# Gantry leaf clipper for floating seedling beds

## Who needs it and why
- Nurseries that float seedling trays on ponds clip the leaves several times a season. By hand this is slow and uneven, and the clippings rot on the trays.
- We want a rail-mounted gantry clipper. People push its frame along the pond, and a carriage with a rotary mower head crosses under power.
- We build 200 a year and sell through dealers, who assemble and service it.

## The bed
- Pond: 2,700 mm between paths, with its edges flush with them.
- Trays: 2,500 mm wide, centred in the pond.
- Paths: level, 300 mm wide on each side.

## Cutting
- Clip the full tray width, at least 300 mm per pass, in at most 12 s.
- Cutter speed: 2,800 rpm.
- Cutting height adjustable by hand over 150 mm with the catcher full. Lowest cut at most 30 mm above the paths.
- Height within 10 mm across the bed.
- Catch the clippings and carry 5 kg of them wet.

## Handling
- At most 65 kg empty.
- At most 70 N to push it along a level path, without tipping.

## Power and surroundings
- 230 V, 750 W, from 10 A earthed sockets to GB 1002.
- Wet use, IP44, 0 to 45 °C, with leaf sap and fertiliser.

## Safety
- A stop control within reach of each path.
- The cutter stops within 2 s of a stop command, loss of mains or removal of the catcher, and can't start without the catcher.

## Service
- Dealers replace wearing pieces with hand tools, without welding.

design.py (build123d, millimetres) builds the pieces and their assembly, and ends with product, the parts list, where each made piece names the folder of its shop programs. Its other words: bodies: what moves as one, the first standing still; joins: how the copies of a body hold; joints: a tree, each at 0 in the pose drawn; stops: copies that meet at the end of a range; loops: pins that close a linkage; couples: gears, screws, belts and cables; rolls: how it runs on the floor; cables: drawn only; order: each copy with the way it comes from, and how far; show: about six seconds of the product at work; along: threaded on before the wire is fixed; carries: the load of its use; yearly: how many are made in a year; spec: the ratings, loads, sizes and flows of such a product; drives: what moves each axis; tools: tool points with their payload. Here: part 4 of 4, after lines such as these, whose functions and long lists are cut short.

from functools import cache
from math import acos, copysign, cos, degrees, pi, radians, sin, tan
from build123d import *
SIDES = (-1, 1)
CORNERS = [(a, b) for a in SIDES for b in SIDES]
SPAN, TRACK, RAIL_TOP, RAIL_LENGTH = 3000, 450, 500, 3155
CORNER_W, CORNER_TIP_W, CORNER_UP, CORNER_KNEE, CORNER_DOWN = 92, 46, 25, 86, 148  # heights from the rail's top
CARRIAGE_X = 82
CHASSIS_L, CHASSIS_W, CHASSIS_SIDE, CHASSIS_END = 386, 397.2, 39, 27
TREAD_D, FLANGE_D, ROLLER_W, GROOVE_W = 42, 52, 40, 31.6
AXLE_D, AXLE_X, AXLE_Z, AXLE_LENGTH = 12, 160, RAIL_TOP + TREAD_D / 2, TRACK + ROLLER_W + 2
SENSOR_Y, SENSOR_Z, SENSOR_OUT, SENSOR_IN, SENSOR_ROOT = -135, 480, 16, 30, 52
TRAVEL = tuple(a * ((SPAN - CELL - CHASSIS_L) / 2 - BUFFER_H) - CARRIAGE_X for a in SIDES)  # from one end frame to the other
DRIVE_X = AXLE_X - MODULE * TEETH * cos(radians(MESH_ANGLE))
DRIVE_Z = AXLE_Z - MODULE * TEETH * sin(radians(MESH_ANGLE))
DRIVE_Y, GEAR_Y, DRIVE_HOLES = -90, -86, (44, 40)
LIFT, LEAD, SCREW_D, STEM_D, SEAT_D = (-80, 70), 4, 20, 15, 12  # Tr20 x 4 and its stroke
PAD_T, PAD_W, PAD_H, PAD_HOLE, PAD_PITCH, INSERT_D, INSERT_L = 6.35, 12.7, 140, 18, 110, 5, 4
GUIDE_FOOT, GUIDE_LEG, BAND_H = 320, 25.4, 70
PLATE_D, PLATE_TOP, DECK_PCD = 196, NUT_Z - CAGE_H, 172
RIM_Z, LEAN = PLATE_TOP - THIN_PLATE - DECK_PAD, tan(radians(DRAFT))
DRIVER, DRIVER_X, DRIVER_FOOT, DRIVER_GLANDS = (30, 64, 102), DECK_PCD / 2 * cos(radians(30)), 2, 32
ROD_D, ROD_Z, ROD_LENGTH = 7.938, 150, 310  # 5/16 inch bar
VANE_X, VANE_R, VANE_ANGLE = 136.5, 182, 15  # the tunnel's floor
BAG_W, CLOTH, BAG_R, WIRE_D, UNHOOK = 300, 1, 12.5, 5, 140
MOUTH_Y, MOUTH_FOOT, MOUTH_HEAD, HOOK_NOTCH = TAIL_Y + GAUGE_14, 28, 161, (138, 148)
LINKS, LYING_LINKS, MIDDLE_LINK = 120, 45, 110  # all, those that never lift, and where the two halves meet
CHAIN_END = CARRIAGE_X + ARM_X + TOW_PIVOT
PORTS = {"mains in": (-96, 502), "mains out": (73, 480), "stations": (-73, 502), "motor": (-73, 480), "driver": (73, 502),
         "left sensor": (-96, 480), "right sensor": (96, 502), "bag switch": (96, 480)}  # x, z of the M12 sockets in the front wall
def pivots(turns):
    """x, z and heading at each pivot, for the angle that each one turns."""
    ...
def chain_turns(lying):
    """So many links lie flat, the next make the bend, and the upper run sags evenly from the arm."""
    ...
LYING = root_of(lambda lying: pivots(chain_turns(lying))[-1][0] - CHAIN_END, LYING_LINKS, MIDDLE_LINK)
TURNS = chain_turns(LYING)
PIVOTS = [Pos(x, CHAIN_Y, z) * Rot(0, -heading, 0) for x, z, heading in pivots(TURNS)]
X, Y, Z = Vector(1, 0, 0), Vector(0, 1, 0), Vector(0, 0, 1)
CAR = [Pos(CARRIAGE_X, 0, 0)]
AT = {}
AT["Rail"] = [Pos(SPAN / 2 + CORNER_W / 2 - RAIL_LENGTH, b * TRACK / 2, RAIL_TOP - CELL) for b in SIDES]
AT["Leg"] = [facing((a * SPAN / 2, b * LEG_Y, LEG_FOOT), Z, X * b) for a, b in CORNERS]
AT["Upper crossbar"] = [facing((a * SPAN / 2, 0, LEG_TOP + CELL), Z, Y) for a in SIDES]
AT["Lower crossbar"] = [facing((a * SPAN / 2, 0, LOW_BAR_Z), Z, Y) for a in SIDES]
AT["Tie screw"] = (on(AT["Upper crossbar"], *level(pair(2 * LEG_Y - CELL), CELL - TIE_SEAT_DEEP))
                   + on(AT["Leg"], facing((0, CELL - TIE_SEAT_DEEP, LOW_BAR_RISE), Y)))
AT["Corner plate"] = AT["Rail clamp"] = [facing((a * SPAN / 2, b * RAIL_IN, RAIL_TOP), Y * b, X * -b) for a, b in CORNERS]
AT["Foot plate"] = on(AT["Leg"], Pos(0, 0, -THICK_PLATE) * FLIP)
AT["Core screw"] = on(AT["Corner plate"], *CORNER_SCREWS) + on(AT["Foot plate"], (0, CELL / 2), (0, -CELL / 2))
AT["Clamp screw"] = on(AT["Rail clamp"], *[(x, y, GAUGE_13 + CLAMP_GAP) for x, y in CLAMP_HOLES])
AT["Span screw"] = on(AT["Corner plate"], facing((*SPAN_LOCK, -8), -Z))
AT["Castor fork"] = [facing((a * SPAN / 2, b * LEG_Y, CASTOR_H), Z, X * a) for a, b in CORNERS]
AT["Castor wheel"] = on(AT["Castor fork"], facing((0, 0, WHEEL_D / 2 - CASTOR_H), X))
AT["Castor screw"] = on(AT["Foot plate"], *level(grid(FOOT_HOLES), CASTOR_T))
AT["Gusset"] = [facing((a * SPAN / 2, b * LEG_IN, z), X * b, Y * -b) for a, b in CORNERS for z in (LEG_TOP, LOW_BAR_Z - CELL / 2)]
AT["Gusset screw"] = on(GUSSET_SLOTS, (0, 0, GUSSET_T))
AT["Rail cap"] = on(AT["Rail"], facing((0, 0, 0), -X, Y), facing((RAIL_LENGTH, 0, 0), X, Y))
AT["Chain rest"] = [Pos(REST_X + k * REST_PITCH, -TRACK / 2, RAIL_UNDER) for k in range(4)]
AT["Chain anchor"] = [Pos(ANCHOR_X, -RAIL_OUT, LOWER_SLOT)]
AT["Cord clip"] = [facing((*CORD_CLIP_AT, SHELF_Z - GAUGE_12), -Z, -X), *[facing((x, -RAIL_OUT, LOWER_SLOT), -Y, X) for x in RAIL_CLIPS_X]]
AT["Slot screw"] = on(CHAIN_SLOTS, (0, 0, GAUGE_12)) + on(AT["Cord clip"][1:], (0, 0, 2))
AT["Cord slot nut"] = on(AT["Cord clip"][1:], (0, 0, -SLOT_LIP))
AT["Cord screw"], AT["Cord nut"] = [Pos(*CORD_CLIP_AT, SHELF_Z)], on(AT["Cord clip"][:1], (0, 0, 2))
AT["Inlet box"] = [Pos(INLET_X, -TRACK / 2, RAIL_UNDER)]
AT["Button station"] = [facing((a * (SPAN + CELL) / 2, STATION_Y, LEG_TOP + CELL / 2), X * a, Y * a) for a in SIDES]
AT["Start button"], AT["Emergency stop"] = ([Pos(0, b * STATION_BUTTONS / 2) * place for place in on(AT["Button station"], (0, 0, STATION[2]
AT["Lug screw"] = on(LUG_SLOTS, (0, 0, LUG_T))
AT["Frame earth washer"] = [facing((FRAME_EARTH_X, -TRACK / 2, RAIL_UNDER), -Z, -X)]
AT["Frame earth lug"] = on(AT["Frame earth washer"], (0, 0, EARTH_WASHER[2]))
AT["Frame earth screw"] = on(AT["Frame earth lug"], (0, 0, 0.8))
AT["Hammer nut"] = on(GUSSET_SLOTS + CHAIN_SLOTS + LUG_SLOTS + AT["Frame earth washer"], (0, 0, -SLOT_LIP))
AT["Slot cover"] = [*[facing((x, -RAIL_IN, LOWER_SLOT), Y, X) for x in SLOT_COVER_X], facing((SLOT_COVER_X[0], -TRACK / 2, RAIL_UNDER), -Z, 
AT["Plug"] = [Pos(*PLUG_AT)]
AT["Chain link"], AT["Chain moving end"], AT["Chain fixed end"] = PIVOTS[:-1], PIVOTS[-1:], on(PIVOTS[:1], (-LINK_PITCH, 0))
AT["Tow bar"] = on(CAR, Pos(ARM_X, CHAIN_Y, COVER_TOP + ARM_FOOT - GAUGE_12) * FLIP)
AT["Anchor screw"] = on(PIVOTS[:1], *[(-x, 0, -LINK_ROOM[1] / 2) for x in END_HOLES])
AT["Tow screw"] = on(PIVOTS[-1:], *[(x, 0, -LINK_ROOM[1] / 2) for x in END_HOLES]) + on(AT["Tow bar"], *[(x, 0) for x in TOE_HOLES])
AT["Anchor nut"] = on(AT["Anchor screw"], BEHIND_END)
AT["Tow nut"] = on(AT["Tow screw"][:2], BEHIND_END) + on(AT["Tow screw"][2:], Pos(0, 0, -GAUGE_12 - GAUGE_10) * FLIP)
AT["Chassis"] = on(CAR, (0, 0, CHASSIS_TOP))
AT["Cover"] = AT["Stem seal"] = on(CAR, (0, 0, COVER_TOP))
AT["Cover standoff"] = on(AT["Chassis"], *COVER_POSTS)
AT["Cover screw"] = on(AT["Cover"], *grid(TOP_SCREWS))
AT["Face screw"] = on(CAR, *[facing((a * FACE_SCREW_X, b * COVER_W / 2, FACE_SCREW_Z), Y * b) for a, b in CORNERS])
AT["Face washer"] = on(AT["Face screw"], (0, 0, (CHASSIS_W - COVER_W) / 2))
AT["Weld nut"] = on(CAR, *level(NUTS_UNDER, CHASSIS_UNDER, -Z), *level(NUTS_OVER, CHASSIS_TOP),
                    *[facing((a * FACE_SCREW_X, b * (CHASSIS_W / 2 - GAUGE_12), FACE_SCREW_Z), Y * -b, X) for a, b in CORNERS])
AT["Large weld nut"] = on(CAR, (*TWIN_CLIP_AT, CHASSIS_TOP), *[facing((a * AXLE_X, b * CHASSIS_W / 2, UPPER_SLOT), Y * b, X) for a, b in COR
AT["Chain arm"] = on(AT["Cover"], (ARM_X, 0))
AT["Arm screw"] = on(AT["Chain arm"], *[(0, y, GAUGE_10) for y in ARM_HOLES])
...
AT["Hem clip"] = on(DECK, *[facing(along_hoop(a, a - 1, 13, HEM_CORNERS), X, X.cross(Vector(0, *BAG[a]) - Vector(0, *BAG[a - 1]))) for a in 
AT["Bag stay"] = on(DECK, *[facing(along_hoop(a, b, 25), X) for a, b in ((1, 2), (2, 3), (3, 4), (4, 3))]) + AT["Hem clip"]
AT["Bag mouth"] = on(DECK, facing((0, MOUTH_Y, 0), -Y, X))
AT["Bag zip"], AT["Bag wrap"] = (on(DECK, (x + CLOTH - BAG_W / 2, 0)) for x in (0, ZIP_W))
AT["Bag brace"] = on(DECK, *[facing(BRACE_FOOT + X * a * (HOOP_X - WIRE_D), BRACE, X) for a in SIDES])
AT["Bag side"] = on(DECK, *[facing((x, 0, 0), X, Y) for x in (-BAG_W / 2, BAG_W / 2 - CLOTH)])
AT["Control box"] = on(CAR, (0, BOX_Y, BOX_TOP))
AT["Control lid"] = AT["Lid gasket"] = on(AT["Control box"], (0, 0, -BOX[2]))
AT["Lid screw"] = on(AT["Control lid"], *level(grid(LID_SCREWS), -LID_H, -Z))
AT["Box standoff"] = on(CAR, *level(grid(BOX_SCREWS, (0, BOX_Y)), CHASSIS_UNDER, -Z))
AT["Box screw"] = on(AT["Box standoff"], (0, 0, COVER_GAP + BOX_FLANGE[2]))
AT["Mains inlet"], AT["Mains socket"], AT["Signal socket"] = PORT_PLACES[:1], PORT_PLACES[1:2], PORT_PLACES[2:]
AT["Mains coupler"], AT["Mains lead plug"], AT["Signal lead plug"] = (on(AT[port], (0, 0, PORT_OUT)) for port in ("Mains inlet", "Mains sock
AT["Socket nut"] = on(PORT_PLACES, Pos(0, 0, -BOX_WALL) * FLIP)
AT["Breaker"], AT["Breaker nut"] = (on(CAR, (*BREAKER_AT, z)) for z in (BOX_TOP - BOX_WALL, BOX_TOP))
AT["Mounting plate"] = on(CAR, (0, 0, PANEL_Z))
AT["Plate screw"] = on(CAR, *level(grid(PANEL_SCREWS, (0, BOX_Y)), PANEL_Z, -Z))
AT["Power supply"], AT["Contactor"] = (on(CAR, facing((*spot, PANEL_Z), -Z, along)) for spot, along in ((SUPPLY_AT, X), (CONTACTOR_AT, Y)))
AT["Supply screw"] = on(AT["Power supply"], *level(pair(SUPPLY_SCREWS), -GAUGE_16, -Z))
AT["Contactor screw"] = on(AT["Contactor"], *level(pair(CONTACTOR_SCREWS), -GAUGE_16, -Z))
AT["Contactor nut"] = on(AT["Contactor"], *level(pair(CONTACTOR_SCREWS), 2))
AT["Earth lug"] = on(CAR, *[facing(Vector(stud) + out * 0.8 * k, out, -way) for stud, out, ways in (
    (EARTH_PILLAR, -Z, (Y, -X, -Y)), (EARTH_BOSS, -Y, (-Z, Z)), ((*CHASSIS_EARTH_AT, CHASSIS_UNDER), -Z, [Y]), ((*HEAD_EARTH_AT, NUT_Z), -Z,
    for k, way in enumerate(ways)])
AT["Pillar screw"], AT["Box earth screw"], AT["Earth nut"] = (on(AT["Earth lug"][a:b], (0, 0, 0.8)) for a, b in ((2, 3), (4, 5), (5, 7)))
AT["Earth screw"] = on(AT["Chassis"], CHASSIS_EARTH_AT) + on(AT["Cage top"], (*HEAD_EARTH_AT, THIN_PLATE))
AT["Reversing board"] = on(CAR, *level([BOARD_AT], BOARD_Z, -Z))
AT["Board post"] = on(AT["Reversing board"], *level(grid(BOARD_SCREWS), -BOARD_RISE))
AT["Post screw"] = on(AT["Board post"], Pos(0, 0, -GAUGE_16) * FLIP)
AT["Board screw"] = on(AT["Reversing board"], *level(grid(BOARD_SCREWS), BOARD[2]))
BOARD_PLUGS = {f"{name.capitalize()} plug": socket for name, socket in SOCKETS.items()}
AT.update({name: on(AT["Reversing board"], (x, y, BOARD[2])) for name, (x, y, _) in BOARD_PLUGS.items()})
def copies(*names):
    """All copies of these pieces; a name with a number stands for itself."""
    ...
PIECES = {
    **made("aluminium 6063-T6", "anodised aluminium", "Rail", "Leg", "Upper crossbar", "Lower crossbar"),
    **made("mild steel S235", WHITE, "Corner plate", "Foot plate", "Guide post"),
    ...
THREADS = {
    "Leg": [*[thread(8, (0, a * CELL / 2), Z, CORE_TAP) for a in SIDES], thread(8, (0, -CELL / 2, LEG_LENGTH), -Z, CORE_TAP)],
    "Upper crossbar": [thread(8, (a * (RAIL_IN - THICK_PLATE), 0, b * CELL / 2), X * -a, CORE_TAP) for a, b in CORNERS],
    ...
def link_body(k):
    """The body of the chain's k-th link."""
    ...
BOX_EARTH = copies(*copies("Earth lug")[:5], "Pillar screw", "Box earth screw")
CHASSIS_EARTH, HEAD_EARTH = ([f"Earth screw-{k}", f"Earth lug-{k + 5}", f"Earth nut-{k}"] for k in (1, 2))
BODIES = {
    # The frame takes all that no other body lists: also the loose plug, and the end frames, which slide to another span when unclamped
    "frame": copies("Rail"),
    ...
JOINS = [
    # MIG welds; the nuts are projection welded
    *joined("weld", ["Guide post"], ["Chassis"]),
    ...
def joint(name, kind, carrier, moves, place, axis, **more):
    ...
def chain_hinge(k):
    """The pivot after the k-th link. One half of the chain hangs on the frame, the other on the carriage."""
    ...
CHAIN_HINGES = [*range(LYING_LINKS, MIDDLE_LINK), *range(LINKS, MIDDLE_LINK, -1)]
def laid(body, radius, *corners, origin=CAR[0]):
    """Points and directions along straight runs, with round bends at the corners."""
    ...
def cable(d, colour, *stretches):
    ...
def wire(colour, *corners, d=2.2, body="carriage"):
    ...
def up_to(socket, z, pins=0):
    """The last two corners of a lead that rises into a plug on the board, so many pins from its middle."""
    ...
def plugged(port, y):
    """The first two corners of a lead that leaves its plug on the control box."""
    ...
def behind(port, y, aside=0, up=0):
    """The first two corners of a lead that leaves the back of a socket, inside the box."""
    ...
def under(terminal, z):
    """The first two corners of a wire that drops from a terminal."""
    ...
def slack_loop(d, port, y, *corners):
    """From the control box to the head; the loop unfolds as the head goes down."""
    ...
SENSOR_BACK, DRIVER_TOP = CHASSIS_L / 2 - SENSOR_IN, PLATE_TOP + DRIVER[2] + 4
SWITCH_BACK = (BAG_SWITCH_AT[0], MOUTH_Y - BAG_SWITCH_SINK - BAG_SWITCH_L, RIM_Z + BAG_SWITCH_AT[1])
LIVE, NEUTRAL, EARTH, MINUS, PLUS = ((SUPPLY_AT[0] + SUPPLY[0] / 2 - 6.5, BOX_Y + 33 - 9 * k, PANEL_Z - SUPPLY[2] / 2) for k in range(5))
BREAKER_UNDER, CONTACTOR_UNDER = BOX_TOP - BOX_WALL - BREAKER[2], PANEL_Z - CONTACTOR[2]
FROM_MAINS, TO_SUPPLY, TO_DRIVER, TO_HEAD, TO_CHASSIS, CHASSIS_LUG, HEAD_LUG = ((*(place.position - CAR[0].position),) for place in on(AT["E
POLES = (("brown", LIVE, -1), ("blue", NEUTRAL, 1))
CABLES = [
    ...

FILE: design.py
    slack_loop(5, "driver", 0, (DRIVER_X, 100, 368), (DRIVER_X, 100, 326), *under((DRIVER_X, -DRIVER_GLANDS / 2, DRIVER_TOP), 326)[::-1]),

    slack_loop(4, "bag switch", 12, (96, 150, 376), (96, 150, 260), (SWITCH_BACK[0], 150, 260), (SWITCH_BACK[0], 150, SWITCH_BACK[2]), SWITCH_BACK),
    wire("black", (DRIVER_X, -36, PLATE_TOP + 30), (DRIVER_X, -72, PLATE_TOP + 30), (0, -72, PLATE_TOP + 62), (0, -42, PLATE_TOP + 62), d=6, body="head"),
    # Traverse motor and end sensors
    wire("black", *plugged("motor", 0), (-106, DRIVE_Y - 29, DRIVE_Z - 20), (DRIVE_X - 186, DRIVE_Y - 29, DRIVE_Z - 20), d=4.5),
    wire("black", *plugged("left sensor", 10), (-140, SENSOR_Y, SENSOR_Z), (-SENSOR_BACK, SENSOR_Y, SENSOR_Z), d=4),
    wire("black", *plugged("right sensor", 10), (146, -35, 444), (146, -110, 444), (146, SENSOR_Y, SENSOR_Z), (SENSOR_BACK, SENSOR_Y, SENSOR_Z), d=4),
    # Mains in the box: inlet to breaker, from there to the supply and the contactor, and on to the driver's socket
    *[wire(colour, *behind("mains in", y, 3 * a), *under((94, y, BREAKER_UNDER), 502)[::-1]) for colour, (_, y, _), a in POLES],
    *[wire(colour, *under((72, terminal[1], BREAKER_UNDER), 510), *under(terminal, 510)[::-1]) for colour, terminal, _ in POLES],
    *[wire(colour, *under((82 + 3 * a, y - 4.5, BREAKER_UNDER), 495), *under((82 + 3 * a, 131, CONTACTOR_UNDER), 495)[::-1]) for colour, (_, y, _), a in POLES],
    *[wire(colour, *behind("mains out", 122, 3 * a), (PORTS["mains out"][0] + 3 * a, 122, CONTACTOR_UNDER)) for colour, _, a in POLES],
    # Earth: the pillar in the box joins the mains inlet, the mains socket and the supply; from the boss outside, a lead to the chassis and a slack one to the head
    wire("green", *behind("mains in", 178, up=-4), (FROM_MAINS[0], 178, FROM_MAINS[2]), FROM_MAINS),
    wire("green", *under(EARTH, TO_SUPPLY[2]), (60, *TO_SUPPLY[1:]), TO_SUPPLY),
    wire("green", *behind("mains out", 104, up=-4), (TO_DRIVER[0], 104, TO_DRIVER[2]), TO_DRIVER),
    wire("green", TO_CHASSIS, (*TO_CHASSIS[:2], CHASSIS_LUG[2]), CHASSIS_LUG, d=3),
    cable(3, "green", laid("carriage", 11, *under(TO_HEAD, 398), (TO_HEAD[0], HEAD_LUG[1], 398), (TO_HEAD[0], HEAD_LUG[1], 409)),
          laid("head", 11, (TO_HEAD[0], HEAD_LUG[1], HEAD_LUG[2] - 11), (TO_HEAD[0], *HEAD_LUG[1:]), HEAD_LUG)),
    # 24 V in the box: supply, sockets and contactor coil to the board
    wire("red", *under(PLUS, 514), *up_to("supply", 514, -1), d=1.8),
    wire("black", *under(MINUS, 509), *up_to("supply", 509, 1), d=1.8),
    *[wire("grey", *behind(port, end[0][1]), *end, d=3.5) for port, end in (
        ("stations", up_to("stations", 502)), ("motor", up_to("motor", 480)), ("left sensor", up_to("sensor", 480, -1.5)), ("driver", up_to("blade", 502, 2.5)))],
    wire("grey", *behind("right sensor", 104), (102, 173, 490), *up_to("sensor", 490, 1.5), d=3.5),
    wire("grey", *behind("bag switch", 111), (80, 111, 490), *up_to("blade", 490, -3), d=3.5),
    *[wire("white", *under((63, 116 + 3 * pin, CONTACTOR_UNDER), 495 + 2 * pin), *up_to("blade", 495 + 2 * pin, pin - 1), d=1.5) for pin in (0, 1)],
]


# ---------------------------------------------------------------- Order of assembly

def place_of(copy):
    name, _, number = copy.rpartition("-")
    return AT[name][int(number) - 1]


def put(*names, way=None, travel=40):
    """One step a copy. Without a way, each comes along its own z, as screws and nuts do."""
    return [{"put": [copy], "from": [*(place_of(copy).z_axis.direction if way is None else way)], "travel": travel} for copy in copies(*names)]


def group(name, *steps):
    return [{"group": name, "steps": [step for some in steps for step in some]}]


def unit(names, *path):
    return [{"put": copies(*names), "path": [[*move] for move in path]}]


def reached_in(names, lift, *path):
    """Fasteners that are brought in from the side, and then go along their own z."""
    return [step for copy in copies(*names) for step in unit([copy], place_of(copy).z_axis.direction * lift, *path)]


def slot_nuts(nuts):
    """Each drops into its slot and turns a quarter."""
    return [{**step, "turn": {"at": [*place_of(nut).position], "axis": step["from"], "angle": 90}} for nut in nuts for step in put(nut, travel=12)]


def at_end(end, *names):
    """The copies on the left end frame, on the right one, or with 0 between them."""
    return [copy for copy in copies(*names) if int(place_of(copy).position.X / (SPAN / 2 - CORNER_W)) == end]


def end_frame(name, end):
    return group(name,
                 put(*at_end(end, "Lower crossbar")), *[put(leg, way=Y * b) for leg, b in zip(at_end(end, "Leg"), SIDES)],
                 put(*at_end(end, "Upper crossbar", "Tie screw", "Corner plate", "Foot plate", "Core screw"), travel=80),
                 slot_nuts(at_end(end, "Hammer nut")), put(*at_end(end, "Gusset")), reached_in(at_end(end, "Gusset screw"), 30, X * 60),
                 *[unit(castor, Z * -20) for castor in zip(at_end(end, "Castor fork"), at_end(end, "Castor wheel"))],
                 unit(at_end(end, "Button station", "Emergency stop", "Start button"), X * end * 40),
                 put(*at_end(end, "Castor screw", "Lug screw"), travel=12))


ORDER = [
    *end_frame("left end", -1), *end_frame("right end", 1),
    *group("tail", put("Tail plate", "Switch nut"), put("Guide vane", way=-Y), put("Bag rod", travel=ROD_LENGTH), put("Rod cap"),
           put("Bag switch", "Switch lock nut", way=-Y, travel=60)),
    *group("deck", put("Deck"), put("Deck nut", travel=100), reached_in(["Tail nut"], 12, Y * 60),
           put("@tail", way=Y.rotate(Axis.X, VANE_ANGLE), travel=130), put("Tail screw")),
    *group("head",
           put("Motor plate", "Cage post", "Cage top"), unit(["Lift nut"], Z * -10, X * 100), put("Nut screw", *HEAD_EARTH[:2]),
           reached_in(HEAD_EARTH[2:], 12, Y * 40), [{**step, "lead": LEAD, "at": [*CAR[0].position]} for step in put("Lift screw", travel=120)],
           put("Stop washer", "Stop screw", travel=220),  # through the motor plate's bore, before the motor is in
           unit(["Motor housing", "Motor stator", "Motor rotor", "Motor bearing"], Z * 70, X * 160), put("Motor screw", "Key"),
           put("@deck", way=-Z, travel=150), put("Blade driver", way=X), put("Deck screw", travel=25),
           put("Blade hub", "Blade", way=-Z, travel=90), put("Blade screw", "Hub washer", "Hub screw", travel=60)),
    *group("drive",
           put("Motor bracket"), unit(["Gear motor", "Gear motor shaft"], Y * -70), put("Gear motor screw", "Spur gear-1", "Gear pin-1")),
    *group("board", put("Reversing board", *BOARD_PLUGS)),
    *group("panel",
           put("Mounting plate", "Board post", "Post screw", "Contactor", "Contactor screw", "Contactor nut", "Power supply", "Supply screw"),
           put("@board", way=-Z), put("Board screw")),
    *group("controls",
           put("Control box"), put("Breaker", way=-Z, travel=130), put("Breaker nut"), put("@panel", way=-Z, travel=100),
           put("Plate screw", *BOX_EARTH, travel=100), put("Mains inlet", "Mains socket", "Signal socket"), reached_in(["Socket nut"], 11, Z * -90),
           unit(["Control lid", "Lid gasket"], Z * -40), put("Lid screw")),
    *[step for k in range(1, 9) for step in group(f"pad {k}", put(f"Slide pad-{k}", f"Pad insert-{2 * k - 1}", f"Pad insert-{2 * k}"))],
    *group("carriage",
           put("Chassis", "Weld nut", "Large weld nut"), put("Guide post", way=-Z), put("Front band", "Side band"),
           put(*CHASSIS_EARTH, "Twin clip", "Clip screw", "Buffer"), put("Buffer nut", "Keeper screw"),
           put("Pad shim", *[f"@pad {k}" for k in range(1, 9)], way=-Z, travel=PAD_H + 10), put("Pad screw", travel=20),
           put("Bearing housing", way=-Z, travel=260), put("Housing screw", "Cover standoff", "Box standoff"),
           *[unit([f"Flange bearing-{k}", f"Bearing insert-{k}"], Y * b * -10, X * a * -25, Z * -90) for k, (a, b) in enumerate(CORNERS, 1)],
           put("Bearing screw", "Bearing nut"),
           put("@drive", way=-Z, travel=130), put("Bracket screw"), reached_in(["Bracket nut"], 12, Y * -50, Z * -120),
           unit(["Spur gear-2"], Y * 30, Z * -110), put("Gear guard", way=-Z, travel=130), put("Axle", travel=AXLE_LENGTH), put("Grub screw"),
           [{**step, "aside": {"Gear guard-1": [0, 40, 0]}} for step in put("Gear pin-2", travel=60)], put("Guard screw"),
           put("Roller-1", "Roller-3", way=-Y, travel=50), put("Roller-2", "Roller-4", "Roller pin", travel=50),
           [{"put": [tyre], "in_place": "opened"} for tyre in copies("Tyre")],  # stretched over the roller's flange
           put("End sensor", "Sensor nut", travel=30), unit(["@controls"], Z * -100, Y * 12, Z * -160), put("Box screw"),
           reached_in(sorted(copies("Mains coupler", "Mains lead plug", "Signal lead plug"), key=lambda plug: -place_of(plug).position.Z), 12, Z * -200),
           put("@head", way=-Z, travel=380), unit(["Thrust bearing", "Thrust washer"], Z * 130),
           put("Thrust collar", travel=130), put("Screw pin-1", travel=30), put("Drag screw", travel=CHASSIS_L / 2)),
    # The sewn bag slides over its welded frame with the left side unzipped; then the hems are clipped on and the zip is shut
    *group("cloth", put("Bag wrap", "Hem clip", "Bag side-2", way=X, travel=BAG_W)),
    *group("flap", put("Bag zip", "Bag side-1", way=-X)),
    *group("bag", put("Bag hoop-1", "Bag stay", "Bag hoop-2"), put("Bag brace-1", way=X), put("Bag brace-2", way=-X),
           put("Bag mouth", way=-Z, travel=MOUTH_HEAD), put("@cloth", way=X, travel=BAG_W), put("@flap", way=-X)),
    # The chain is bought whole; each link's cheeks spring over the pins of the one before
    *group("chain", put("Chain fixed end"), [{"put": [link], "in_place": "opened"} for link in copies("Chain link", "Chain moving end")]),
    *group("arm", put("Chain arm", "Tow bar", *copies("Tow screw")[2:], *copies("Tow nut")[2:])),
    # The rails lie on a trestle until the finished carriage has rolled on from their right end
    {"put": ["@left end"]}, *put("Rail-1", way=-Y), *put("Rail-2", way=Y), *put(*at_end(-1, "Rail clamp", "Clamp screw", "Span screw")),
    *slot_nuts([*at_end(0, "Hammer nut"), *copies("Cord slot nut")]), *put("Slot cover", "Frame earth washer", "Frame earth lug", "Frame earth screw"), *put("Chain rest", "Inlet box", way=-Z),
    *put("Chain anchor", *copies("Cord clip")[1:], way=-Y), *put("Slot screw", *at_end(0, "Lug screw"), "Cord screw", "Cord clip-1", "Cord nut"),
    *put("@carriage", way=X, travel=1750), *put("@right end", way=X, travel=120),
    *put(*at_end(1, "Rail clamp", "Clamp screw", "Span screw"), "Rail cap"),
    *put("@chain", way=Z, travel=200), *put("Cover", "Stem seal", "@arm", way=Z, travel=160),
    *[step for washer, (a, _) in zip(copies("Face washer"), CORNERS) for step in unit([washer], Z * -20, X * a * 60)],
    *put("Arm screw", "Anchor screw", "Anchor nut", *copies("Tow screw")[:2], *copies("Tow nut")[:2], "Cover screw", "Face screw", "Handwheel", "Screw pin-2"),
    *unit(["@bag"], Z * UNHOOK, Y * 80), *put("Plug"),
]


# ---------------------------------------------------------------- The show

def cutting_pass(steps, blade_from):
    """The carriage crosses with the blade running; at each step the chain's bend rolls on by half a link."""
    moves = []
    for count, step in enumerate(steps, 1):
        turns = chain_turns(LYING + step / 2)
        move = {"traverse": pivots(turns)[-1][0] - CHAIN_END, "blade": blade_from + 50 * count}
        moves.append({"move": {**move, **{f"chain {k}": round(turns[k] - TURNS[k], 5) for k in CHAIN_HINGES}}, "seconds": 0.025, "steady": True})
    return moves


SHOW = [
    {"move": {"handwheel": -3600}, "seconds": 1.4},
    *cutting_pass(range(-1, -66, -1), 0),
    {"move": {"roll": -300}, "seconds": 0.8},
    *cutting_pass(range(-64, 56), 3250),
]

product = {
    "name": "Gantry leaf clipper robot for seedling beds",
    "yearly": 200,
    "pieces": {name: {**piece, **({"threads": THREADS[name]} if name in THREADS else {})} for name, piece in PIECES.items()},
    "bodies": BODIES,
    "joins": JOINS,
    "joints": [
        joint("traverse", "slide", "frame", "carriage", CAR[0] * Pos(0, 0, RAIL_TOP), X, range=TRAVEL),
        joint("drive axle", "hinge", "carriage", "drive axle", AT["Axle"][1], Y),
        joint("idle axle", "hinge", "carriage", "idle axle", AT["Axle"][0], Y),
        joint("motor shaft", "hinge", "carriage", "motor shaft", AT["Gear motor"][0], Y),
        joint("handwheel", "hinge", "carriage", "screw", AT["Bearing housing"][0], Z, range=[-360 * end / LEAD for end in LIFT[::-1]],
              holds_by=["Drag screw-1", "Lift screw-1"]),
        joint("lift", "slide", "carriage", "head", CAR[0] * Pos(0, 0, GUIDE_FOOT), Z, range=LIFT),
        joint("blade", "hinge", "head", "cutter", MOTOR[0], Z),
        # The bag hangs on the rod by two hooks, which are free of it after 20; the slide is its way up and off
        joint("bag", "slide", "head", "bag", AT["Bag rod"][0], Z, range=[0, UNHOOK], comes_out=True),
        *[joint(f"wheel {k}", "hinge", "frame", f"wheel {k}", place, X) for k, place in enumerate(AT["Castor wheel"], 1)],
        *map(chain_hinge, CHAIN_HINGES),
    ],
    "loops": [{"between": [link_body(MIDDLE_LINK), link_body(MIDDLE_LINK + 1)], "at": [*PIVOTS[MIDDLE_LINK].position], "axis": [*Y]}],
    "stops": [
        *[{"joint": "traverse", "at": end, "between": [f"Buffer-{2 * k}", f"Upper crossbar-{k}"]} for k, end in enumerate(TRAVEL, 1)],
        {"joint": "lift", "at": LIFT[0], "between": ["Lift nut-1", "Stop washer-1"]},
        {"joint": "lift", "at": LIFT[1], "between": ["Cage top-1", "Bearing housing-1"]},
        {"joint": "bag", "at": 0, "between": ["Bag hoop-1", "Bag rod-1"]},
    ],
    "couples": [
        {"follows": "drive axle", "drive": "traverse", "ratio": degrees(2 / TREAD_D), "between": ["Rail-1", "Tyre-5"], "friction": True},
        {"follows": "idle axle", "drive": "traverse", "ratio": degrees(2 / TREAD_D), "between": ["Rail-1", "Tyre-1"], "friction": True},
        {"follows": "motor shaft", "drive": "drive axle", "ratio": -1, "between": ["Spur gear-1", "Spur gear-2"]},
        {"follows": "lift", "drive": "handwheel", "ratio": -LEAD / 360, "between": ["Lift nut-1", "Lift screw-1"]},
    ],
    "rolls": {"along": [*Y], "wheels": [[f"wheel {k}", f"Castor wheel-{k}"] for k in (1, 2, 3, 4)]},
    "drives": [
        # The gear motor gives 100 N at the treads; dry tyres pass 0.8 of the 120 N on the driven axle
        {"joint": "traverse", "by": ["Gear motor-1", "Gear motor shaft-1"], "rated": 95, "peak": 95, "speed": 240},
        {"joint": "blade", "by": ["Motor stator-1", "Motor rotor-1"], "rated": 1.9, "peak": 3.8, "speed": 2800 * 6, "brake": True},
    ],
    "tools": [{"on": "Bag wrap-1", "at": [CARRIAGE_X, 400, RIM_Z + 190], "payload_kg": 5}],  # an estimate: wet clippings, in the middle of the bag
    # Supply rails
    #   230 V 50 Hz, 5.5 A at a power factor of 0.6: splashproof plug with a 30 mA trip, cord 3 x 1.5, 10 A / 30 mA breaker in the inlet box on the frame,
    #     chain cable 3 x 1.0 (TPE, for a radius of 5 diameters), female coupler on the male inlet, 10 A breaker on the carriage as its main switch.
    #   Earth: from the inlet box to the rail, and by the chain cable to the control box; from there a lead each to chassis and head.
    #     The cover is earthed through its standoffs and the deck through its screws; their seats are masked from the paint.
    #   24 V, 2.2 A: enclosed supply, the board's 3 A fuse, chain cable 4 x 0.5 (likewise), both emergency stops in series, and back to the board.
    #   5 V, 10 mA: regulator on the board.
    # Loads and inputs
    #   Blade motor, 550 W: its driver, by a 6 mm motor and Hall cable; the contactor feeds the driver by a 3 x 1.0 slack loop.
    #   Blade brake: the run line, 24 V 20 mA from the board by a four-core slack loop, holds the driver's brake relay off. Without it the relay
    #     puts the windings on the resistor, 56 ohms in all: 3.8 N m at full speed, which stops the 0.005 kg m2 in 1.7 s, with or without mains.
    #   The driver's ready contact: an input, by the same loop; the traverse runs only while it is shut.
    #   Traverse motor, 1.8 A, limited to 2.1 A: the board's H bridge, by a two-core cable.
    #   Contactor coil, 80 mA: the board's transistor, by two wires.
    #   Bag switch, by a three-core slack loop: its output feeds the contactor's coil and the run line, so the blade is braked as the bag
    #     leaves its hooks and can't start without it; it is also an input.
    #   A station on each end frame. Start buttons: an input, by the chain cable; one press makes one pass.
    #     Emergency stops: either opens the 24 V rail, so the contactor drops, the blade is braked and the traverse stops.
    "cables": CABLES,
    "order": ORDER,
    "show": SHOW,
    "carries": [{"on": ["Bag stay-1", "Bag stay-2"], "newtons": 50}],
    "spec": {
        "grams": 57000,
        "volts": 230, "watts": 750, "ip": 44, "rpm": 2800, "use": "wet", "celsius": [0, 45],
        "work": [{"drive": "handwheel", "by": "hand", "out": "lift", "travel": LIFT[1] - LIFT[0], "newtons": 50}],
    },
}
